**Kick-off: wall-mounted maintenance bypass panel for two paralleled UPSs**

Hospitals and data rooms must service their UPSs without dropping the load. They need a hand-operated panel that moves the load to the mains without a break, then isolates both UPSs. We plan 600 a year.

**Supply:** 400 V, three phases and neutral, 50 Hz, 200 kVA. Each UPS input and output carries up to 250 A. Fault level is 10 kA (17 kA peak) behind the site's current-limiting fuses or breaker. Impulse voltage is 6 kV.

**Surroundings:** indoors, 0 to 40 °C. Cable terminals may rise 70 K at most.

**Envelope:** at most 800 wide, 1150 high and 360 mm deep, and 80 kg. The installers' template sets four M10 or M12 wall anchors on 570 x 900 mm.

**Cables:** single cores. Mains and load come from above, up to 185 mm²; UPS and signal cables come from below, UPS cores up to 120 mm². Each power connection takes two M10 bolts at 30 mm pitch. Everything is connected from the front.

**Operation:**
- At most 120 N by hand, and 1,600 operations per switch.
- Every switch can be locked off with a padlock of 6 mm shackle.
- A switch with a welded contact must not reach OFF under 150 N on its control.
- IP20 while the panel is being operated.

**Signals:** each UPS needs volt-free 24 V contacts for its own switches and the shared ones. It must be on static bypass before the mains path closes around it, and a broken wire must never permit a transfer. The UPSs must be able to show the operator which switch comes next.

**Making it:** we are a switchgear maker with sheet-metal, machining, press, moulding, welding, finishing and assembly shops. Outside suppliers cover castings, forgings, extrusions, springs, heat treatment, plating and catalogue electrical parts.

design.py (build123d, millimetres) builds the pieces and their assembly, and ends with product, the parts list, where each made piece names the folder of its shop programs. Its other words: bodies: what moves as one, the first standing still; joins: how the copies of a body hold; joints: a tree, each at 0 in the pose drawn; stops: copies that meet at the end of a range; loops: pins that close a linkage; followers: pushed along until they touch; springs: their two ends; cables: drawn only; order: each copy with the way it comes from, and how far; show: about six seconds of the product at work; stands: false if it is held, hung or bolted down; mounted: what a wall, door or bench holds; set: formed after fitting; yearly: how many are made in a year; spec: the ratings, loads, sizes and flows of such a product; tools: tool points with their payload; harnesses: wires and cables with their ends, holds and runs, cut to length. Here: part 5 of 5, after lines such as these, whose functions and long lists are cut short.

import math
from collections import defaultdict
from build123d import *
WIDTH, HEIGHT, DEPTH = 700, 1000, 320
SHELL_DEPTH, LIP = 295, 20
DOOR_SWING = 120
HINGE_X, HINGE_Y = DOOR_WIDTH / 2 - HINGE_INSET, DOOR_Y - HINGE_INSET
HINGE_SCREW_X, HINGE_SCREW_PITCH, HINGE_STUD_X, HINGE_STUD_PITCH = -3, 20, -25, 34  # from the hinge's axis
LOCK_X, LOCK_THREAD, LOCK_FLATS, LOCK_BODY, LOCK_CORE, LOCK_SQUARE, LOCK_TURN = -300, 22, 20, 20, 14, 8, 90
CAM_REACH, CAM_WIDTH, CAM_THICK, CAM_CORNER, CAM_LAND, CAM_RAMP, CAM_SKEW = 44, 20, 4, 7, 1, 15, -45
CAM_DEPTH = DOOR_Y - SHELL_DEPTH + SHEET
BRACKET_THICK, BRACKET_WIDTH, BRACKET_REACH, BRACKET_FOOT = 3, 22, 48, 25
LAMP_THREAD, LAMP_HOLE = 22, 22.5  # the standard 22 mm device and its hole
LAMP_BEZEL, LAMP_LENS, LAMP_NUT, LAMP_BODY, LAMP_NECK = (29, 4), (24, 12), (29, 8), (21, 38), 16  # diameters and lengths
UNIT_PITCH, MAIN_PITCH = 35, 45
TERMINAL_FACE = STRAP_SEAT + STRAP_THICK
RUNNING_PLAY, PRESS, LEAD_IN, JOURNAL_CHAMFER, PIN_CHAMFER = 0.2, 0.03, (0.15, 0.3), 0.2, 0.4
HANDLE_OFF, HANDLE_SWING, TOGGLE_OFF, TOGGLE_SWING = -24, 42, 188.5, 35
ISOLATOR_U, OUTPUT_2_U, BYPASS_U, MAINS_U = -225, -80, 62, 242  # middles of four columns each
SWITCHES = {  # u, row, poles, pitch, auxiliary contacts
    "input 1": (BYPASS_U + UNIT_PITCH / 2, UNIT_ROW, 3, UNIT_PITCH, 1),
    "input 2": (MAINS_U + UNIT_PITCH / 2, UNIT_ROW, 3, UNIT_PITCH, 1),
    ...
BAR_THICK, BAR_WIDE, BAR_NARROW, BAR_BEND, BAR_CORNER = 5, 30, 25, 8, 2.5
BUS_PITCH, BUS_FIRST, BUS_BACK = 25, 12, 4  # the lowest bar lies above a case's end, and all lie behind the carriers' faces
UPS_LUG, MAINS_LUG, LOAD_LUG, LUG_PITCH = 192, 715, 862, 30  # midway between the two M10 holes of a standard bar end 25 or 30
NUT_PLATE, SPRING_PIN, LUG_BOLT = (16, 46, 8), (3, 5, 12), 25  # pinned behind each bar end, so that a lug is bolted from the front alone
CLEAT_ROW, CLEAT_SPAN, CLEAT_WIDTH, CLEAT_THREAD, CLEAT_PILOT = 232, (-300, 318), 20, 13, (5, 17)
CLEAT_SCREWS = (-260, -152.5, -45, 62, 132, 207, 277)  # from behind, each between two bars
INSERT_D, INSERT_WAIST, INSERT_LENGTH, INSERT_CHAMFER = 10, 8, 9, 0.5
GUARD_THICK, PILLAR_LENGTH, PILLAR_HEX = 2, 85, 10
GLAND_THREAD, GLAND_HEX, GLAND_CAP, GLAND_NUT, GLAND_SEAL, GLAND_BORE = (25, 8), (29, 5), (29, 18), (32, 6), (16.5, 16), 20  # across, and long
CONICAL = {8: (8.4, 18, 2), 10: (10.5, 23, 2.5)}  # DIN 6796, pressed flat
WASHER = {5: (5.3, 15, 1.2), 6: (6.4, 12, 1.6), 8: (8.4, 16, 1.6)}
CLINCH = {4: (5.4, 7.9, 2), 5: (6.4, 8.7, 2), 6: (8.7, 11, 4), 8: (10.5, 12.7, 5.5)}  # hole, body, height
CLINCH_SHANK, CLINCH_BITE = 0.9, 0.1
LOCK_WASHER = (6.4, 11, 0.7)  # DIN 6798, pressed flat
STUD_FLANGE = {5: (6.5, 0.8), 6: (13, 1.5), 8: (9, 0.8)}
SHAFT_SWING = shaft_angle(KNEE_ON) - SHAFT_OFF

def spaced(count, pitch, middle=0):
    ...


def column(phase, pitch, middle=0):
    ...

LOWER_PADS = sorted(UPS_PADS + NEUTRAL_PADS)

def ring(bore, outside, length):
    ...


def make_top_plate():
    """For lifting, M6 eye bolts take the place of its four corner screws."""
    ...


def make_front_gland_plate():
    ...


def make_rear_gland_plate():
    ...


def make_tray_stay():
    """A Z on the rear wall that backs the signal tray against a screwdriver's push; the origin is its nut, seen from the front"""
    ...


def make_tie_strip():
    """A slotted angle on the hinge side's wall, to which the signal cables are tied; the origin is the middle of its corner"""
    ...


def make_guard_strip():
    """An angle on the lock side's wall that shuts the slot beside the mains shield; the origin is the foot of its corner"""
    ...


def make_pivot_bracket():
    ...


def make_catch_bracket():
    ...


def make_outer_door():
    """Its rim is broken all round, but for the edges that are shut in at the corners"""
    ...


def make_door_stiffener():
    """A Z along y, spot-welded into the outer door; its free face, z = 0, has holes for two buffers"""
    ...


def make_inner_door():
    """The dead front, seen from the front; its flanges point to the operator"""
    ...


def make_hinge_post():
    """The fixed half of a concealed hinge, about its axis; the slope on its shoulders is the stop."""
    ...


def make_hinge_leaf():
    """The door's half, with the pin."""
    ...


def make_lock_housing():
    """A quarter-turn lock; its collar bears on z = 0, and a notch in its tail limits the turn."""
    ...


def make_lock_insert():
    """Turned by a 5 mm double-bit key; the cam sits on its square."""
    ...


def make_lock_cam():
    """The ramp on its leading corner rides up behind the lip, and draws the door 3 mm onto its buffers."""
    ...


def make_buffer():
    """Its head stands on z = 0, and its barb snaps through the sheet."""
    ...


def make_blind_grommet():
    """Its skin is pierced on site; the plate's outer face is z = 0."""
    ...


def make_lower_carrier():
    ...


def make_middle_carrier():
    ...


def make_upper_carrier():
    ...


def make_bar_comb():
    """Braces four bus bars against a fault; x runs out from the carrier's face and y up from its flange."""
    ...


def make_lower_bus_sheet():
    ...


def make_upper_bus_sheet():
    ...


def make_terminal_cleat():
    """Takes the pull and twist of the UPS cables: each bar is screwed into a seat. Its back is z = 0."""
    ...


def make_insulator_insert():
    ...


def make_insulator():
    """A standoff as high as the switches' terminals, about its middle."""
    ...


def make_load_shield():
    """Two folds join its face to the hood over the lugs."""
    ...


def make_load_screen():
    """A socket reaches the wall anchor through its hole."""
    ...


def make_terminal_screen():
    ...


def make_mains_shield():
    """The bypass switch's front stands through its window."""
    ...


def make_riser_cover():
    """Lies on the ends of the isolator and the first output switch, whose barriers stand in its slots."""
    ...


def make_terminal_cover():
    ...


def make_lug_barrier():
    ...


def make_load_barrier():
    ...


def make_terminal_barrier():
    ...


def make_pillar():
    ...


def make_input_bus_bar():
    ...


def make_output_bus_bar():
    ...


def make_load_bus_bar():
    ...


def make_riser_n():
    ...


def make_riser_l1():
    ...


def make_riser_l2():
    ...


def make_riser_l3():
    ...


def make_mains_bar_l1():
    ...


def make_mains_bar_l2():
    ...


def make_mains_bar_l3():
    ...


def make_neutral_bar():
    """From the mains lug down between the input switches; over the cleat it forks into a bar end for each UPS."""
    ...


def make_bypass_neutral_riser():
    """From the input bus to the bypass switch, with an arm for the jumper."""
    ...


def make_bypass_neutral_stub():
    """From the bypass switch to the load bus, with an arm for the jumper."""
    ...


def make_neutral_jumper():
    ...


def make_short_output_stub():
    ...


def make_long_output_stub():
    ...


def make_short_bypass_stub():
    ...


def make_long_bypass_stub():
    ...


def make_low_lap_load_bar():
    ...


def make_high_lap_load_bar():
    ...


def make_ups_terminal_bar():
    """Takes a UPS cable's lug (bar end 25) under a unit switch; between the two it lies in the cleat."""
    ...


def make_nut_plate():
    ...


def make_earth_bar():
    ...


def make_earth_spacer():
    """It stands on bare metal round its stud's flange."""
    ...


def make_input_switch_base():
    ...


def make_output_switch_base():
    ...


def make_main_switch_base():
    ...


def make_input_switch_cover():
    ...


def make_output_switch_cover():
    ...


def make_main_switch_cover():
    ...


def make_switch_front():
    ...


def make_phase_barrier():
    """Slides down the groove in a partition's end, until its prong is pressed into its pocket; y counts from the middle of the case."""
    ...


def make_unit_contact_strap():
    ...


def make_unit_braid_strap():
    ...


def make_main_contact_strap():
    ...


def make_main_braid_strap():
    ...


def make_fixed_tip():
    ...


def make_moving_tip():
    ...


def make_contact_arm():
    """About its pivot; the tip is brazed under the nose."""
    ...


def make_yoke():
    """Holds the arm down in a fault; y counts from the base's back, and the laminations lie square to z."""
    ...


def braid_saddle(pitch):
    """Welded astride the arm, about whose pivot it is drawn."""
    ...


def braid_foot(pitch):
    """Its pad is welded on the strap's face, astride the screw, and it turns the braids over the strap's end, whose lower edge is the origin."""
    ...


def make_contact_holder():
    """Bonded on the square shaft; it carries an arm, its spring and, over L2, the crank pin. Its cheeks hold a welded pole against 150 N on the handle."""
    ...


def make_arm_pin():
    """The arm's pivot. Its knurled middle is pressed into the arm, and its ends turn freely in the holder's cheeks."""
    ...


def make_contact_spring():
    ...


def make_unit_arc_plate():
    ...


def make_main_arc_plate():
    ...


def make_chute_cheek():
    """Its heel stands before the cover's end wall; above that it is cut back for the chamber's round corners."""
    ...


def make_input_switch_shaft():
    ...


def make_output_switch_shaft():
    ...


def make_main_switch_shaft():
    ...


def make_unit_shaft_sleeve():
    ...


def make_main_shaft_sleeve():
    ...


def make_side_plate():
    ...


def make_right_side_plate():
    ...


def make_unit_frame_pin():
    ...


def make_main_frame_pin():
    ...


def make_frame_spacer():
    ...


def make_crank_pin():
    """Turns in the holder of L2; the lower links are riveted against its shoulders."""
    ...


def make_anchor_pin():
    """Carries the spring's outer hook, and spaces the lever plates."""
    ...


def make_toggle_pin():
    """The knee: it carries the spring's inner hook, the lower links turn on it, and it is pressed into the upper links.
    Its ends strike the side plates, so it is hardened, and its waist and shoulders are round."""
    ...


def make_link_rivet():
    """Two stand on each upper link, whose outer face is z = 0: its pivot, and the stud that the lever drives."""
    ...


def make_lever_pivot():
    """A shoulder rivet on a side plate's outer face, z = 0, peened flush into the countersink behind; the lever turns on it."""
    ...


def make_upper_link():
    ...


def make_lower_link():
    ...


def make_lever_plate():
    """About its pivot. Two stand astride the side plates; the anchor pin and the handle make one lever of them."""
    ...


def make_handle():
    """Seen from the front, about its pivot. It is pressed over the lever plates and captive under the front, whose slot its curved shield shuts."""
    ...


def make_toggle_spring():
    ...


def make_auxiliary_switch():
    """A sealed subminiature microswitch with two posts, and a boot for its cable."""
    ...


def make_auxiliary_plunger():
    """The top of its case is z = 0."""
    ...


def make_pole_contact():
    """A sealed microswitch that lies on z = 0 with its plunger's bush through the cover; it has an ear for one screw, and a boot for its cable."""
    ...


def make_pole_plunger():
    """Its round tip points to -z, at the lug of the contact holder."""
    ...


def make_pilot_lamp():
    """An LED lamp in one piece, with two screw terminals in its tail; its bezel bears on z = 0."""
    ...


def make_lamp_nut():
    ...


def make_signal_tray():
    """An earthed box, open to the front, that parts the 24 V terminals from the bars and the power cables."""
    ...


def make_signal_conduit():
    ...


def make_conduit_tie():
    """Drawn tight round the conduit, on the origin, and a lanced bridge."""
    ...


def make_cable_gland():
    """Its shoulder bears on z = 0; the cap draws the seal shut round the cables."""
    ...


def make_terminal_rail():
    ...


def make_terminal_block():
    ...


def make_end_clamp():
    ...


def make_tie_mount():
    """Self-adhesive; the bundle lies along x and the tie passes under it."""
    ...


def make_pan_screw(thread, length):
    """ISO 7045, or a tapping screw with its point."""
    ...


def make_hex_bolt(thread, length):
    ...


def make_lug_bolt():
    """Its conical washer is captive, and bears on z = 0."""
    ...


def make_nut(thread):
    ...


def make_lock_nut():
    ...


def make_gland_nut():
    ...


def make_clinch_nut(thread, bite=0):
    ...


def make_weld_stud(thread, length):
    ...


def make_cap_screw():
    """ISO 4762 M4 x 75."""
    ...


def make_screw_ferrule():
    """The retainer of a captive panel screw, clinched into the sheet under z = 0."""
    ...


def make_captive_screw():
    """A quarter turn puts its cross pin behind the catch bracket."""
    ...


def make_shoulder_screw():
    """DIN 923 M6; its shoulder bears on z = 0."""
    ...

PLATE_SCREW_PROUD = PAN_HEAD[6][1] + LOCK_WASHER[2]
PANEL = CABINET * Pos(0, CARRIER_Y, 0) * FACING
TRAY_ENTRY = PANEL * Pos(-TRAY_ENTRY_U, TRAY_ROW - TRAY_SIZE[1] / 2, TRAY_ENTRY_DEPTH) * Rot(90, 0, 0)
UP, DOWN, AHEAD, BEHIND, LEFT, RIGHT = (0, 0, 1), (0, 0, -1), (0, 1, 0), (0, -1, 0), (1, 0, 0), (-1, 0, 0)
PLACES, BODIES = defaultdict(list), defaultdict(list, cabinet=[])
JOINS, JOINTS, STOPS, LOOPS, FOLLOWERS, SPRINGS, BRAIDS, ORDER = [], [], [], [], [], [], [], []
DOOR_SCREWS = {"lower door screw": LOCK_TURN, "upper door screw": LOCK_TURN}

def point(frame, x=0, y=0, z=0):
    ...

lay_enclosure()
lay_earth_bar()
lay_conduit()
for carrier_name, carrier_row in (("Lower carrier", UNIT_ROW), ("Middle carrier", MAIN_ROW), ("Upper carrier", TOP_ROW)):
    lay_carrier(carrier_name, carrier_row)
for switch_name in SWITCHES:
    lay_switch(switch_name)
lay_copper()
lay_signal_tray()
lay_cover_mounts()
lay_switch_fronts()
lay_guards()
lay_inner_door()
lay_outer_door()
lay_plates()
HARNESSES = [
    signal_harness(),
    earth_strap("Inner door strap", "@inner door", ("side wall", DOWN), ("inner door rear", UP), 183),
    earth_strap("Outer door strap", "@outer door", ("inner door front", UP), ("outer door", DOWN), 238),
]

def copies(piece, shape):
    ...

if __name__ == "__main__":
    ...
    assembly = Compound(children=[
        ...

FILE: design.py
        *copies("Tray stay", make_tray_stay()),  # Tray stay
        *copies("Tie strip", make_tie_strip()),  # Tie strip
        *copies("Guard strip", make_guard_strip()),  # Guard strip
        *copies("Pivot bracket", make_pivot_bracket()),  # Pivot bracket
        *copies("Catch bracket", make_catch_bracket()),  # Catch bracket
        *copies("Top plate", make_top_plate()),  # Top plate
        *copies("Front gland plate", make_front_gland_plate()),  # Front gland plate
        *copies("Rear gland plate", make_rear_gland_plate()),  # Rear gland plate
        *copies("Outer door", make_outer_door()),  # Outer door
        *copies("Door stiffener", make_door_stiffener()),  # Door stiffener
        *copies("Inner door", make_inner_door()),  # Inner door
        *copies("Lock cam", make_lock_cam()),  # Lock cam
        *copies("Lower carrier", make_lower_carrier()),  # Lower carrier
        *copies("Middle carrier", make_middle_carrier()),  # Middle carrier
        *copies("Upper carrier", make_upper_carrier()),  # Upper carrier
        *copies("Bar comb", make_bar_comb()),  # Bar comb
        *copies("Lower bus sheet", make_lower_bus_sheet()),  # Lower bus sheet
        *copies("Upper bus sheet", make_upper_bus_sheet()),  # Upper bus sheet
        *copies("Terminal cleat", make_terminal_cleat()),  # Terminal cleat
        *copies("Insulator", make_insulator()),  # Insulator
        *copies("Insulator insert", make_insulator_insert()),  # Insulator insert
        *copies("Load shield", make_load_shield()),  # Load shield
        *copies("Mains shield", make_mains_shield()),  # Mains shield
        *copies("Load screen", make_load_screen()),  # Load screen
        *copies("Terminal screen", make_terminal_screen()),  # Terminal screen
        *copies("Riser cover", make_riser_cover()),  # Riser cover
        *copies("Terminal cover", make_terminal_cover()),  # Terminal cover
        *copies("Terminal barrier", make_terminal_barrier()),  # Terminal barrier
        *copies("Phase barrier", make_phase_barrier()),  # Phase barrier
        *copies("Lug barrier", make_lug_barrier()),  # Lug barrier
        *copies("Load barrier", make_load_barrier()),  # Load barrier
        *copies("Signal tray", make_signal_tray()),  # Signal tray
        *copies("Signal conduit", make_signal_conduit()),  # Signal conduit
        *copies("Input bus bar", make_input_bus_bar()),  # Input bus bar
        *copies("Output bus bar", make_output_bus_bar()),  # Output bus bar
        *copies("Load bus bar", make_load_bus_bar()),  # Load bus bar
        *copies("Riser N", make_riser_n()),  # Riser N
        *copies("Riser L1", make_riser_l1()),  # Riser L1
        *copies("Riser L2", make_riser_l2()),  # Riser L2
        *copies("Riser L3", make_riser_l3()),  # Riser L3
        *copies("Mains bar L1", make_mains_bar_l1()),  # Mains bar L1
        *copies("Mains bar L2", make_mains_bar_l2()),  # Mains bar L2
        *copies("Mains bar L3", make_mains_bar_l3()),  # Mains bar L3
        *copies("Neutral bar", make_neutral_bar()),  # Neutral bar
        *copies("Bypass neutral riser", make_bypass_neutral_riser()),  # Bypass neutral riser
        *copies("Bypass neutral stub", make_bypass_neutral_stub()),  # Bypass neutral stub
        *copies("Neutral jumper", make_neutral_jumper()),  # Neutral jumper
        *copies("Short output stub", make_short_output_stub()),  # Short output stub
        *copies("Long output stub", make_long_output_stub()),  # Long output stub
        *copies("Short bypass stub", make_short_bypass_stub()),  # Short bypass stub
        *copies("Long bypass stub", make_long_bypass_stub()),  # Long bypass stub
        *copies("Low lap load bar", make_low_lap_load_bar()),  # Low lap load bar
        *copies("High lap load bar", make_high_lap_load_bar()),  # High lap load bar
        *copies("UPS terminal bar", make_ups_terminal_bar()),  # UPS terminal bar
        *copies("Nut plate", make_nut_plate()),  # Nut plate
        *copies("Earth bar", make_earth_bar()),  # Earth bar
        *copies("Earth spacer", make_earth_spacer()),  # Earth spacer
        *copies("Input switch base", make_input_switch_base()),  # Input switch base
        *copies("Output switch base", make_output_switch_base()),  # Output switch base
        *copies("Main switch base", make_main_switch_base()),  # Main switch base
        *copies("Input switch cover", make_input_switch_cover()),  # Input switch cover
        *copies("Output switch cover", make_output_switch_cover()),  # Output switch cover
        *copies("Main switch cover", make_main_switch_cover()),  # Main switch cover
        *copies("Switch front", make_switch_front()),  # Switch front
        *copies("Handle", make_handle()),  # Handle
        *copies("Unit contact strap", make_unit_contact_strap()),  # Unit contact strap
        *copies("Unit braid strap", make_unit_braid_strap()),  # Unit braid strap
        *copies("Main contact strap", make_main_contact_strap()),  # Main contact strap
        *copies("Main braid strap", make_main_braid_strap()),  # Main braid strap
        *copies("Contact arm", make_contact_arm()),  # Contact arm
        *copies("Yoke", make_yoke()),  # Yoke
        *copies("Fixed tip", make_fixed_tip()),  # Fixed tip
        *copies("Moving tip", make_moving_tip()),  # Moving tip
        *copies("Contact holder", make_contact_holder()),  # Contact holder
        *copies("Arm pin", make_arm_pin()),  # Arm pin
        *copies("Contact spring", make_contact_spring()),  # Contact spring
        *copies("Unit arc plate", make_unit_arc_plate()),  # Unit arc plate
        *copies("Main arc plate", make_main_arc_plate()),  # Main arc plate
        *copies("Chute cheek", make_chute_cheek()),  # Chute cheek
        *copies("Input switch shaft", make_input_switch_shaft()),  # Input switch shaft
        *copies("Output switch shaft", make_output_switch_shaft()),  # Output switch shaft
        *copies("Main switch shaft", make_main_switch_shaft()),  # Main switch shaft
        *copies("Unit shaft sleeve", make_unit_shaft_sleeve()),  # Unit shaft sleeve
        *copies("Main shaft sleeve", make_main_shaft_sleeve()),  # Main shaft sleeve
        *copies("Side plate", make_side_plate()),  # Side plate
        *copies("Right side plate", make_right_side_plate()),  # Right side plate
        *copies("Lever plate", make_lever_plate()),  # Lever plate
        *copies("Upper link", make_upper_link()),  # Upper link
        *copies("Lower link", make_lower_link()),  # Lower link
        *copies("Link rivet", make_link_rivet()),  # Link rivet
        *copies("Toggle pin", make_toggle_pin()),  # Toggle pin
        *copies("Crank pin", make_crank_pin()),  # Crank pin
        *copies("Frame spacer", make_frame_spacer()),  # Frame spacer
        *copies("Unit frame pin", make_unit_frame_pin()),  # Unit frame pin
        *copies("Main frame pin", make_main_frame_pin()),  # Main frame pin
        *copies("Anchor pin", make_anchor_pin()),  # Anchor pin
        *copies("Lever pivot", make_lever_pivot()),  # Lever pivot
        *copies("Toggle spring", make_toggle_spring()),  # Toggle spring
        *copies("Unit braid saddle", braid_saddle(UNIT_PITCH)),  # Unit braid saddle
        *copies("Main braid saddle", braid_saddle(MAIN_PITCH)),  # Main braid saddle
        *copies("Unit braid foot", braid_foot(UNIT_PITCH)),  # Unit braid foot
        *copies("Main braid foot", braid_foot(MAIN_PITCH)),  # Main braid foot
        *copies("Hinge post", make_hinge_post()),  # Hinge post
        *copies("Hinge leaf", make_hinge_leaf()),  # Hinge leaf
        *copies("Lock housing", make_lock_housing()),  # Lock housing
        *copies("Lock insert", make_lock_insert()),  # Lock insert
        *copies("Lock nut", make_lock_nut()),  # Lock nut
        *copies("Door buffer", make_buffer()),  # Door buffer
        *copies("Door pivot", make_shoulder_screw()),  # Door pivot
        *copies("Blind grommet", make_blind_grommet()),  # Blind grommet
        *copies("Conduit tie", make_conduit_tie()),  # Conduit tie
        *copies("Cable gland", make_cable_gland()),  # Cable gland
        *copies("Gland nut", make_gland_nut()),  # Gland nut
        *copies("Pilot lamp", make_pilot_lamp()),  # Pilot lamp
        *copies("Lamp nut", make_lamp_nut()),  # Lamp nut
        *copies("Shield pillar", make_pillar()),  # Shield pillar
        *copies("Auxiliary switch", make_auxiliary_switch()),  # Auxiliary switch
        *copies("Auxiliary plunger", make_auxiliary_plunger()),  # Auxiliary plunger
        *copies("Pole contact", make_pole_contact()),  # Pole contact
        *copies("Pole plunger", make_pole_plunger()),  # Pole plunger
        *copies("Terminal rail", make_terminal_rail()),  # Terminal rail
        *copies("Terminal block", make_terminal_block()),  # Terminal block
        *copies("End clamp", make_end_clamp()),  # End clamp
        *copies("Tie mount", make_tie_mount()),  # Tie mount
        *copies("Weld stud M5", make_weld_stud(5, 12)),  # Weld stud M5
        *copies("Weld stud M6", make_weld_stud(6, 12)),  # Weld stud M6
        *copies("Weld stud M8", make_weld_stud(8, 40)),  # Weld stud M8
        *copies("Clinch nut M4", make_clinch_nut(4)),  # Clinch nut M4
        *copies("Clinch nut M5", make_clinch_nut(5)),  # Clinch nut M5
        *copies("Clinch nut M6", make_clinch_nut(6)),  # Clinch nut M6
        *copies("Screw M5x10", make_pan_screw(5, 10)),  # Screw M5x10
        *copies("Screw M6x8", make_pan_screw(6, 8)),  # Screw M6x8
        *copies("Screw M6x12", make_pan_screw(6, 12)),  # Screw M6x12
        *copies("Screw M6x16", make_pan_screw(6, 16)),  # Screw M6x16
        *copies("Tapping screw 3.5x13", make_pan_screw(3.5, 13)),  # Tapping screw 3.5x13
        *copies("Tapping screw 3.5x25", make_pan_screw(3.5, 25)),  # Tapping screw 3.5x25
        *copies("Tapping screw 4.2x13", make_pan_screw(4.2, 13)),  # Tapping screw 4.2x13
        *copies("Tapping screw 4.2x16", make_pan_screw(4.2, 16)),  # Tapping screw 4.2x16
        *copies("Bolt M8x20", make_hex_bolt(8, 20)),  # Bolt M8x20
        *copies("Lug bolt", make_lug_bolt()),  # Lug bolt
        *copies("Spring pin", ring(*SPRING_PIN)),  # Spring pin
        *copies("Nut M5", make_nut(5)),  # Nut M5
        *copies("Nut M6", make_nut(6)),  # Nut M6
        *copies("Nut M8", make_nut(8)),  # Nut M8
        *copies("Nut M10", make_nut(10)),  # Nut M10
        *copies("Conical washer M8", ring(*CONICAL[8])),  # Conical washer M8
        *copies("Clinch nut M8", make_clinch_nut(8, CLINCH_BITE)),  # Clinch nut M8
        *copies("Lock washer M6", ring(*LOCK_WASHER)),  # Lock washer M6
        *copies("Screw M4x75", make_cap_screw()),  # Screw M4x75
        *copies("Screw ferrule", make_screw_ferrule()),  # Screw ferrule

        *copies("Captive screw", make_captive_screw()),  # Captive screw
        *copies("Washer M6", ring(*WASHER[6])),  # Washer M6
        *copies("Wide washer M5", ring(*WASHER[5])),  # Wide washer M5
        *copies("Nylon washer M8", ring(*WASHER[8])),  # Nylon washer M8
    ])

# ================================================================ The product
THREAD_PITCH = {5: 0.8, 6: 1, 8: 1.25, 10: 1.5, LOCK_THREAD: 1.5, GLAND_THREAD[0]: 1.5}
HINGE = "concealed cabinet hinge with a stop at 120 degrees"
LOCK = "quarter-turn cam lock with friction spring, double-bit insert"
PANEL_SCREW = "spring-loaded captive quarter-turn panel screw"
MICROSWITCH = "sealed subminiature microswitch 250 V 3 A, normally open, with two-core cable"
FLANGED_MICROSWITCH = "sealed flange-mounted microswitch 250 V 3 A, normally open, with long plunger and two-core cable"
FAULT_KA, FAULT_PEAK = 10, 1.7
BUS_FAULT_FORCE = round(0.2 * (FAULT_PEAK * FAULT_KA) ** 2 * (BYPASS_U - ISOLATOR_U) / BUS_PITCH)  # on the longest bar
HINGE_THREADS = [
    {"male": False, "d": 5, "pitch": THREAD_PITCH[5], "from": [HINGE_SCREW_X, SHELL_DEPTH - HINGE_Y, z], "to": [HINGE_SCREW_X, SHELL_DEPTH - HINGE_Y + 10, z]}
    for z in spaced(2, HINGE_SCREW_PITCH)
]


def thread(d, start, end, male=False, at=(0, 0)):
    return {"male": male, "d": d, "pitch": THREAD_PITCH[d], "from": [*at, start], "to": [*at, end]}


CLEAT_THREADS = [thread(6, TERMINAL_FACE, TERMINAL_FACE - CLEAT_THREAD, at=(u, 0)) for u in LOWER_PADS] + [thread(6, 0, CLEAT_THREAD, at=(u, 0)) for u in CLEAT_SCREWS]
NUT_PLATE_THREADS = [thread(10, 0, NUT_PLATE[2], at=(0, y)) for y in spaced(2, LUG_PITCH)]


def lug_face(copy, name, u, h):
    return [copy, name, point(PANEL, u, h, TERMINAL_FACE + BAR_THICK), AHEAD]


MATES = [
    lug_face("Mains bar L1-1", "bar end 30", column("L1", MAIN_PITCH, MAINS_U), MAINS_LUG),
    lug_face("Neutral bar-1", "bar end 30", column("N", MAIN_PITCH, MAINS_U), MAINS_LUG),
    lug_face("High lap load bar-1", "bar end 30", column("N", MAIN_PITCH, ISOLATOR_U), LOAD_LUG),
    lug_face("Low lap load bar-1", "bar end 30", column("L2", MAIN_PITCH, ISOLATOR_U), LOAD_LUG),
    lug_face("UPS terminal bar-1", "bar end 25", column("L1", UNIT_PITCH, BYPASS_U), UPS_LUG),
    ["Terminal rail-1", "DIN rail"],
    ["Terminal block-1", "DIN foot"],
    ["Rear gland plate-1", "gland hole M20"],
    ["Signal tray-1", "gland hole M25", point(TRAY_ENTRY), DOWN],
    ["Cable gland-1", "gland M25"],
    ["Inner door-1", "22 mm hole", point(PLACES["Pilot lamp"][0]), AHEAD],
    ["Pilot lamp-1", "22 mm device"],
]


def throw(names, on):
    lead = dict.fromkeys(names, HANDLE_SWING * (0.75 if on else 0.45))
    snap = dict.fromkeys(names, HANDLE_SWING * on) | {f"{name} toggle": TOGGLE_SWING * on for name in names}
    return [{"move": lead, "seconds": 0.35}, {"move": snap, "seconds": 0.15}]


product = {
    "name": "Parallel UPS maintenance bypass panel",
    "yearly": 600,
    "pieces": {
        "Shell": {"folder": "shell", "material": "steel DC01", "finish": "#f1f1f0 paint"},
        "Top frame": {"folder": "top_frame", "material": "steel DC01", "finish": "#f1f1f0 paint"},
        "Bottom frame": {"folder": "bottom_frame", "material": "steel DC01", "finish": "#f1f1f0 paint"},
        "Left rail": {"folder": "left_rail", "material": "steel DC01", "finish": "#f1f1f0 paint"},
        "Right rail": {"folder": "right_rail", "material": "steel DC01", "finish": "#f1f1f0 paint"},
        "Tray stay": {"folder": "tray_stay", "material": "steel DC01", "finish": "#f1f1f0 paint"},
        "Tie strip": {"folder": "tie_strip", "material": "steel DC01", "finish": "#f1f1f0 paint"},
        "Guard strip": {"folder": "guard_strip", "material": "steel DC01", "finish": "#f1f1f0 paint"},
        "Pivot bracket": {"folder": "pivot_bracket", "material": "mild steel S235", "finish": "#f1f1f0 paint", "threads": [thread(6, 0, -BRACKET_THICK)]},
        "Catch bracket": {"folder": "catch_bracket", "material": "mild steel S235", "finish": "#f1f1f0 paint"},
        "Top plate": {"folder": "top_plate", "material": "aluminium 5052-H32", "finish": "#f1f1f0 paint"},
        "Front gland plate": {"folder": "front_gland_plate", "material": "aluminium 5052-H32", "finish": "#f1f1f0 paint"},
        "Rear gland plate": {"folder": "rear_gland_plate", "material": "aluminium 5052-H32", "finish": "#f1f1f0 paint"},
        "Outer door": {"folder": "outer_door", "material": "steel DC01", "finish": "#f1f1f0 paint"},
        "Door stiffener": {"folder": "door_stiffener", "material": "steel DC01", "finish": "#f1f1f0 paint"},
        "Inner door": {"folder": "inner_door", "material": "steel DC01", "finish": "#f1f1f0 paint"},
        "Lock cam": {"folder": "lock_cam", "material": "mild steel S235", "finish": "zinc steel"},
        "Lower carrier": {"folder": "lower_carrier", "material": "galvanised steel DX51D", "finish": "zinc steel"},
        "Middle carrier": {"folder": "middle_carrier", "material": "galvanised steel DX51D", "finish": "zinc steel"},
        "Upper carrier": {"folder": "upper_carrier", "material": "galvanised steel DX51D", "finish": "zinc steel"},
        "Bar comb": {"folder": "bar_comb", "material": "GPO-3 laminate", "finish": "#a8322a plastic"},
        "Lower bus sheet": {"folder": "lower_bus_sheet", "material": "GPO-3 laminate", "finish": "#a8322a plastic"},
        "Upper bus sheet": {"folder": "upper_bus_sheet", "material": "GPO-3 laminate", "finish": "#a8322a plastic"},
        "Terminal cleat": {"folder": "terminal_cleat", "material": "GPO-3 laminate", "finish": "#a8322a plastic", "threads": CLEAT_THREADS},
        "Insulator": {"folder": "insulator", "material": "BMC", "finish": "#a8322a plastic"},
        "Insulator insert": {"folder": "insulator_insert", "material": "brass C360", "finish": "brass", "threads": [thread(6, 0, -INSERT_LENGTH)]},
        "Load shield": {"folder": "load_shield", "material": "PC V0", "finish": "clear"},
        "Mains shield": {"folder": "mains_shield", "material": "PC V0", "finish": "clear"},
        "Load screen": {"folder": "load_screen", "material": "PC V0", "finish": "clear"},
        "Terminal screen": {"folder": "terminal_screen", "material": "PC V0", "finish": "clear"},
        "Riser cover": {"folder": "riser_cover", "material": "PC V0", "finish": "clear"},
        "Terminal cover": {"folder": "terminal_cover", "material": "PC V0", "finish": "clear"},
        "Terminal barrier": {"folder": "terminal_barrier", "material": "PC V0", "finish": "clear"},
        "Phase barrier": {"folder": "phase_barrier", "material": "PC V0", "finish": "black plastic"},
        "Lug barrier": {"folder": "lug_barrier", "material": "PC V0", "finish": "clear"},
        "Load barrier": {"folder": "load_barrier", "material": "PC V0", "finish": "clear"},
        "Signal tray": {"folder": "signal_tray", "material": "galvanised steel DX51D", "finish": "zinc steel"},
        "Signal conduit": {"folder": "signal_conduit", "material": "PVC", "finish": "grey plastic"},
        "Input bus bar": {"folder": "input_bus_bar", "material": "copper ETP", "finish": "tin"},
        "Output bus bar": {"folder": "output_bus_bar", "material": "copper ETP", "finish": "tin"},
        "Load bus bar": {"folder": "load_bus_bar", "material": "copper ETP", "finish": "tin"},
        "Riser N": {"folder": "riser_n", "material": "copper ETP", "finish": "tin"},
        "Riser L1": {"folder": "riser_l1", "material": "copper ETP", "finish": "tin"},
        "Riser L2": {"folder": "riser_l2", "material": "copper ETP", "finish": "tin"},
        "Riser L3": {"folder": "riser_l3", "material": "copper ETP", "finish": "tin"},
        "Mains bar L1": {"folder": "mains_bar_l1", "material": "copper ETP", "finish": "tin"},
        "Mains bar L2": {"folder": "mains_bar_l2", "material": "copper ETP", "finish": "tin"},
        "Mains bar L3": {"folder": "mains_bar_l3", "material": "copper ETP", "finish": "tin"},
        "Neutral bar": {"folder": "neutral_bar", "material": "copper ETP", "finish": "tin"},
        "Bypass neutral riser": {"folder": "bypass_neutral_riser", "material": "copper ETP", "finish": "tin"},
        "Bypass neutral stub": {"folder": "bypass_neutral_stub", "material": "copper ETP", "finish": "tin"},
        "Neutral jumper": {"folder": "neutral_jumper", "material": "copper ETP", "finish": "tin"},
        "Short output stub": {"folder": "short_output_stub", "material": "copper ETP", "finish": "tin"},
        "Long output stub": {"folder": "long_output_stub", "material": "copper ETP", "finish": "tin"},
        "Short bypass stub": {"folder": "short_bypass_stub", "material": "copper ETP", "finish": "tin"},
        "Long bypass stub": {"folder": "long_bypass_stub", "material": "copper ETP", "finish": "tin"},
        "Low lap load bar": {"folder": "low_lap_load_bar", "material": "copper ETP", "finish": "tin"},
        "High lap load bar": {"folder": "high_lap_load_bar", "material": "copper ETP", "finish": "tin"},
        "UPS terminal bar": {"folder": "ups_terminal_bar", "material": "copper ETP", "finish": "tin"},
        "Nut plate": {"folder": "nut_plate", "material": "steel C45", "finish": "zinc steel", "threads": NUT_PLATE_THREADS},
        "Earth bar": {"folder": "earth_bar", "material": "copper ETP", "finish": "tin"},
        "Earth spacer": {"folder": "earth_spacer", "material": "brass C360", "finish": "tin"},
        "Input switch base": {"folder": "input_switch_base", "material": "BMC", "finish": "#2b2d30 plastic"},
        "Output switch base": {"folder": "output_switch_base", "material": "BMC", "finish": "#2b2d30 plastic"},
        "Main switch base": {"folder": "main_switch_base", "material": "BMC", "finish": "#2b2d30 plastic"},
        "Input switch cover": {"folder": "input_switch_cover", "material": "BMC", "finish": "#55595e plastic"},
        "Output switch cover": {"folder": "output_switch_cover", "material": "BMC", "finish": "#55595e plastic"},
        "Main switch cover": {"folder": "main_switch_cover", "material": "BMC", "finish": "#55595e plastic"},
        "Switch front": {"folder": "switch_front", "material": "PC V0", "finish": "#55595e plastic"},
        "Handle": {"folder": "handle", "material": "PA6-GF30 V0", "finish": "black plastic"},
        "Unit contact strap": {"folder": "unit_contact_strap", "material": "copper ETP", "finish": "silver"},
        "Unit braid strap": {"folder": "unit_braid_strap", "material": "copper ETP", "finish": "silver"},
        "Main contact strap": {"folder": "main_contact_strap", "material": "copper ETP", "finish": "silver"},
        "Main braid strap": {"folder": "main_braid_strap", "material": "copper ETP", "finish": "silver"},
        "Contact arm": {"folder": "contact_arm", "material": "copper ETP", "finish": "copper"},
        "Yoke": {"folder": "yoke", "material": "electrical steel M400-50A", "finish": "steel"},
        "Fixed tip": {"folder": "fixed_tip", "material": "silver contact AgSnO2", "finish": "silver"},
        "Moving tip": {"folder": "moving_tip", "material": "silver contact AgSnO2", "finish": "silver"},
        "Contact holder": {"folder": "contact_holder", "material": "SMC", "finish": "#c9c2ae plastic"},
        "Arm pin": {"folder": "arm_pin", "material": "free-cutting steel 11SMnPb30", "finish": "zinc steel"},
        "Contact spring": {"folder": "contact_spring", "material": "spring steel", "finish": "steel"},
        "Unit arc plate": {"folder": "unit_arc_plate", "material": "steel DC01", "finish": "zinc steel"},
        "Main arc plate": {"folder": "main_arc_plate", "material": "steel DC01", "finish": "zinc steel"},
        "Chute cheek": {"folder": "chute_cheek", "material": "GPO-3 laminate", "finish": "#a8322a plastic"},
        "Input switch shaft": {"folder": "input_switch_shaft", "material": "steel C45", "finish": "zinc steel"},
        "Output switch shaft": {"folder": "output_switch_shaft", "material": "steel C45", "finish": "zinc steel"},
        "Main switch shaft": {"folder": "main_switch_shaft", "material": "steel C45", "finish": "zinc steel"},
        "Unit shaft sleeve": {"folder": "unit_shaft_sleeve", "material": "PBT-GF30 V0", "finish": "#c9c2ae plastic"},
        "Main shaft sleeve": {"folder": "main_shaft_sleeve", "material": "PBT-GF30 V0", "finish": "#c9c2ae plastic"},
        "Side plate": {"folder": "side_plate", "material": "structural steel S355", "finish": "zinc steel"},
        "Right side plate": {"folder": "right_side_plate", "material": "structural steel S355", "finish": "zinc steel"},
        "Lever plate": {"folder": "lever_plate", "material": "structural steel S355", "finish": "zinc steel"},
        "Upper link": {"folder": "upper_link", "material": "alloy steel 42CrMo4", "finish": "zinc steel"},
        "Lower link": {"folder": "lower_link", "material": "structural steel S355", "finish": "zinc steel"},
        "Link rivet": {"folder": "link_rivet", "material": "cold-heading steel C10C", "finish": "zinc steel", "set": True},
        "Toggle pin": {"folder": "toggle_pin", "material": "alloy steel 42CrMo4", "finish": "zinc steel"},
        "Crank pin": {"folder": "crank_pin", "material": "cold-heading steel C10C", "finish": "zinc steel", "set": True},
        "Frame spacer": {"folder": "frame_spacer", "material": "cold-heading steel C10C", "finish": "zinc steel", "set": True},
        "Unit frame pin": {"folder": "unit_frame_pin", "material": "free-cutting steel 11SMnPb30", "finish": "zinc steel"},
        "Main frame pin": {"folder": "main_frame_pin", "material": "free-cutting steel 11SMnPb30", "finish": "zinc steel"},
        "Anchor pin": {"folder": "anchor_pin", "material": "free-cutting steel 11SMnPb30", "finish": "zinc steel"},
        "Lever pivot": {"folder": "lever_pivot", "material": "cold-heading steel C10C", "finish": "zinc steel", "set": True},
        "Toggle spring": {"folder": "toggle_spring", "material": "spring steel", "finish": "steel"},
        "Unit braid saddle": {"bought": "pressed arm end of a flexible connector of five round copper braids 16 mm2", "material": "copper", "finish": "copper", "grams": 11},
        "Main braid saddle": {"bought": "pressed arm end of a flexible connector of six round copper braids 16 mm2", "material": "copper", "finish": "copper", "grams": 14},
        "Unit braid foot": {"bought": "pressed strap end of a flexible connector of five round copper braids 16 mm2", "material": "copper", "finish": "copper", "grams": 9},
        "Main braid foot": {"bought": "pressed strap end of a flexible connector of six round copper braids 16 mm2", "material": "copper", "finish": "copper", "grams": 13},
        "Hinge post": {"bought": HINGE, "material": "zinc", "finish": "zinc steel", "grams": 40, "threads": HINGE_THREADS},
        "Hinge leaf": {"bought": HINGE, "material": "zinc", "finish": "zinc steel", "grams": 52},
        "Lock housing": {"bought": LOCK, "material": "zinc", "finish": "chrome", "grams": 31, "threads": [thread(LOCK_THREAD, 0, 2 - LOCK_BODY, male=True)]},
        "Lock insert": {"bought": LOCK, "material": "zinc", "finish": "chrome", "grams": 21, "threads": [thread(6, RUNNING_PLAY - CAM_DEPTH - CAM_THICK, 9 - CAM_DEPTH)]},
        "Lock nut": {"bought": "lock nut M22 x 1.5, 27 across flats", "material": "steel", "finish": "zinc steel", "grams": 10, "threads": [thread(LOCK_THREAD, 0, 5)]},
        "Door buffer": {"bought": "push-in rubber buffer 12 x 3.5 for a 5 mm hole", "material": "rubber EPDM", "finish": "black rubber", "grams": 0.6},
        "Door pivot": {"bought": "shoulder screw DIN 923 M6, shoulder 8 x 4", "material": "steel", "finish": "zinc steel", "grams": 6, "threads": [thread(6, 0, -9, male=True)]},
        "Blind grommet": {"bought": "blind grommet for gland hole M20", "material": "rubber EPDM", "finish": "grey rubber", "grams": 1.5},
        "Conduit tie": {"bought": "cable tie 4.8 x 160", "material": "PA6", "finish": "white plastic", "grams": 1},
        "Cable gland": {"bought": "cable gland M25 x 1.5, for 11 to 17 mm", "material": "PA6 V0", "finish": "grey plastic", "grams": 12, "threads": [thread(GLAND_THREAD[0], 0, -GLAND_THREAD[1], male=True)]},
        "Gland nut": {"bought": "lock nut M25 x 1.5, 32 across flats", "material": "PA6 V0", "finish": "grey plastic", "grams": 3, "threads": [thread(GLAND_THREAD[0], 0, GLAND_NUT[1])]},
        "Pilot lamp": {"bought": "22 mm LED pilot lamp 24 V 0.5 W with built-in resistor", "material": "PC V0", "finish": "green plastic", "grams": 16, "threads": [thread(LAMP_THREAD, 0, -LAMP_NECK, male=True)]},
        "Lamp nut": {"bought": "fluted ring nut M22 x 1.5", "material": "PA6 V0", "finish": "black plastic", "grams": 2, "threads": [thread(LAMP_THREAD, 0, LAMP_NUT[1])]},
        "Shield pillar": {"bought": "polyamide spacer pillar 85 long, tapped M5", "material": "PA6-GF30 V0", "finish": "black plastic", "grams": 9, "threads": [thread(5, 0, 12), thread(5, PILLAR_LENGTH, PILLAR_LENGTH - 12)]},
        "Auxiliary switch": {"bought": MICROSWITCH, "material": "PBT-GF30 V0", "finish": "black plastic", "grams": 2},
        "Auxiliary plunger": {"bought": MICROSWITCH, "material": "PBT-GF30 V0", "finish": "red plastic", "grams": 0.1},
        "Pole contact": {"bought": FLANGED_MICROSWITCH, "material": "PBT-GF30 V0", "finish": "black plastic", "grams": 3},
        "Pole plunger": {"bought": FLANGED_MICROSWITCH, "material": "PBT-GF30 V0", "finish": "red plastic", "grams": 0.1},
        "Terminal rail": {"bought": "slotted top-hat DIN rail 35 x 7.5, 200 long", "material": "steel", "finish": "zinc steel", "grams": 66},
        "Terminal block": {"bought": "two-pole feed-through screw terminal 2.5 mm2, 800 V 24 A", "material": "PA6 V0", "finish": "grey plastic", "grams": 16},
        "End clamp": {"bought": "snap-on end bracket for 35 mm rail, 6 wide", "material": "PA6 V0", "finish": "dark grey plastic", "grams": 6},
        "Tie mount": {"bought": "self-adhesive cable tie mount 13 x 13", "material": "PA6", "finish": "white plastic", "grams": 0.4},
        "Weld stud M5": {"bought": "flanged weld stud M5 x 12", "material": "mild steel S235", "finish": "copper", "grams": 1.9, "threads": [thread(5, STUD_FLANGE[5][1], 12, male=True)]},
        "Weld stud M6": {"bought": "flanged weld stud M6 x 12", "material": "mild steel S235", "finish": "copper", "grams": 3.8, "threads": [thread(6, STUD_FLANGE[6][1], 12, male=True)]},
        "Weld stud M8": {"bought": "flanged weld stud M8 x 40", "material": "mild steel S235", "finish": "copper", "grams": 16, "threads": [thread(8, STUD_FLANGE[8][1], 40, male=True)]},
        "Clinch nut M4": {"bought": "CLINCH M4"},
        "Clinch nut M5": {"bought": "CLINCH M5"},
        "Clinch nut M6": {"bought": "CLINCH M6"},
        "Screw M5x10": {"bought": "ISO7045 M5x10"},
        "Screw M6x8": {"bought": "ISO7045 M6x8"},
        "Screw M6x12": {"bought": "ISO7045 M6x12"},
        "Screw M6x16": {"bought": "ISO7045 M6x16"},
        "Tapping screw 3.5x13": {"bought": "TAPPING 3.5x13"},
        "Tapping screw 3.5x25": {"bought": "TAPPING 3.5x25"},
        "Tapping screw 4.2x13": {"bought": "TAPPING 4.2x13"},
        "Tapping screw 4.2x16": {"bought": "TAPPING 4.2x16"},
        "Bolt M8x20": {"bought": "ISO4017 M8x20"},
        "Lug bolt": {"bought": "hexagon bolt M10 x 25, class 8.8, with captive conical washer", "material": "steel", "finish": "zinc steel", "grams": 32, "threads": [thread(10, 0, CONICAL[10][2] - LUG_BOLT, male=True)]},
        "Spring pin": {"bought": "slotted spring pin ISO 8752, 5 x 12", "material": "spring steel", "finish": "zinc steel", "grams": 1.1},
        "Nut M5": {"bought": "ISO4032 M5"},
        "Nut M6": {"bought": "ISO4032 M6"},
        "Nut M8": {"bought": "ISO4032 M8"},
        "Nut M10": {"bought": "ISO4032 M10"},
        "Conical washer M8": {"bought": "conical spring washer DIN 6796, 8 mm", "material": "spring steel", "finish": "zinc steel", "grams": 3.1},
        "Clinch nut M8": {"bought": "self-clinching nut M8", "material": "steel", "finish": "zinc steel", "grams": 3.6, "threads": [thread(8, -CLINCH_SHANK, CLINCH[8][2])]},
        "Lock washer M6": {"bought": "serrated lock washer DIN 6798 A, 6 mm", "material": "spring steel", "finish": "zinc steel", "grams": 0.3},
        "Screw M4x75": {"bought": "ISO4762 M4x75"},
        "Screw ferrule": {"bought": PANEL_SCREW, "material": "steel", "finish": "zinc steel", "grams": 4},
        "Captive screw": {"bought": PANEL_SCREW, "material": "steel", "finish": "zinc steel", "grams": 10},
        "Washer M6": {"bought": "ISO7089 M6"},
        "Wide washer M5": {"bought": "wide washer ISO 7093, 5 mm", "material": "steel", "finish": "zinc steel", "grams": 1.5},
        "Nylon washer M8": {"bought": "NYLON M8"},
    },
    "bodies": dict(BODIES),
    "joins": JOINS,
    "joints": JOINTS,
    "stops": STOPS,
    "loops": LOOPS,
    "followers": FOLLOWERS,
    "springs": SPRINGS,
    # Bare copper braids carry each pole's current, 400 V and up to 289 A, from its strap to its moving arm.
    "cables": BRAIDS,
    "harnesses": HARNESSES,
    "order": ORDER,
    "show": [
        {"move": {"lock": LOCK_TURN}, "seconds": 0.4},
        {"move": {"outer door": DOOR_SWING}, "seconds": 1.2},
        *throw(["input 1", "input 2"], True),
        *throw(["output 1", "output 2"], True),
        *throw(["isolator"], True),
        *throw(["bypass"], True),
        *throw(["isolator"], False),
        *throw(["output 1", "output 2"], False),
        *throw(["input 1", "input 2"], False),
        {"move": DOOR_SCREWS, "seconds": 0.4},
        {"move": {"inner door": DOOR_SWING}, "seconds": 1.6},
    ],
    "stands": False,
    "mounted": ["Shell-1"],
    "spec": {
        "size": [WIDTH, DEPTH, HEIGHT + 2 * PLATE_SCREW_PROUD],
        "grams": 72000,  # net, without site cables
        "volts": 400,
        "amps": 289,
        "hz": 50,
        "ka": FAULT_KA,  # behind the site's current-limiting fuses or breaker
        "bil_kv": 6,
        "watts_lost": 140,  # an estimate
        "cooling": "AN",
        "ip": "IP20",
        "mates": MATES,
        "swap": {"pull": AHEAD, "grip": "Main switch cover-2", "release": "screws", "live": False, "tools": True},  # a fixed switch: the shields and the bars that lap it come off first
        "loads": [{"on": "Load bus bar-2", "newtons": BUS_FAULT_FORCE, "way": UP}],
        "work": [{"drive": f"{name} toggle", "by": "spring", "out": f"{name} shaft", "travel": round(SHAFT_SWING)} for name in SWITCHES],
    },
}
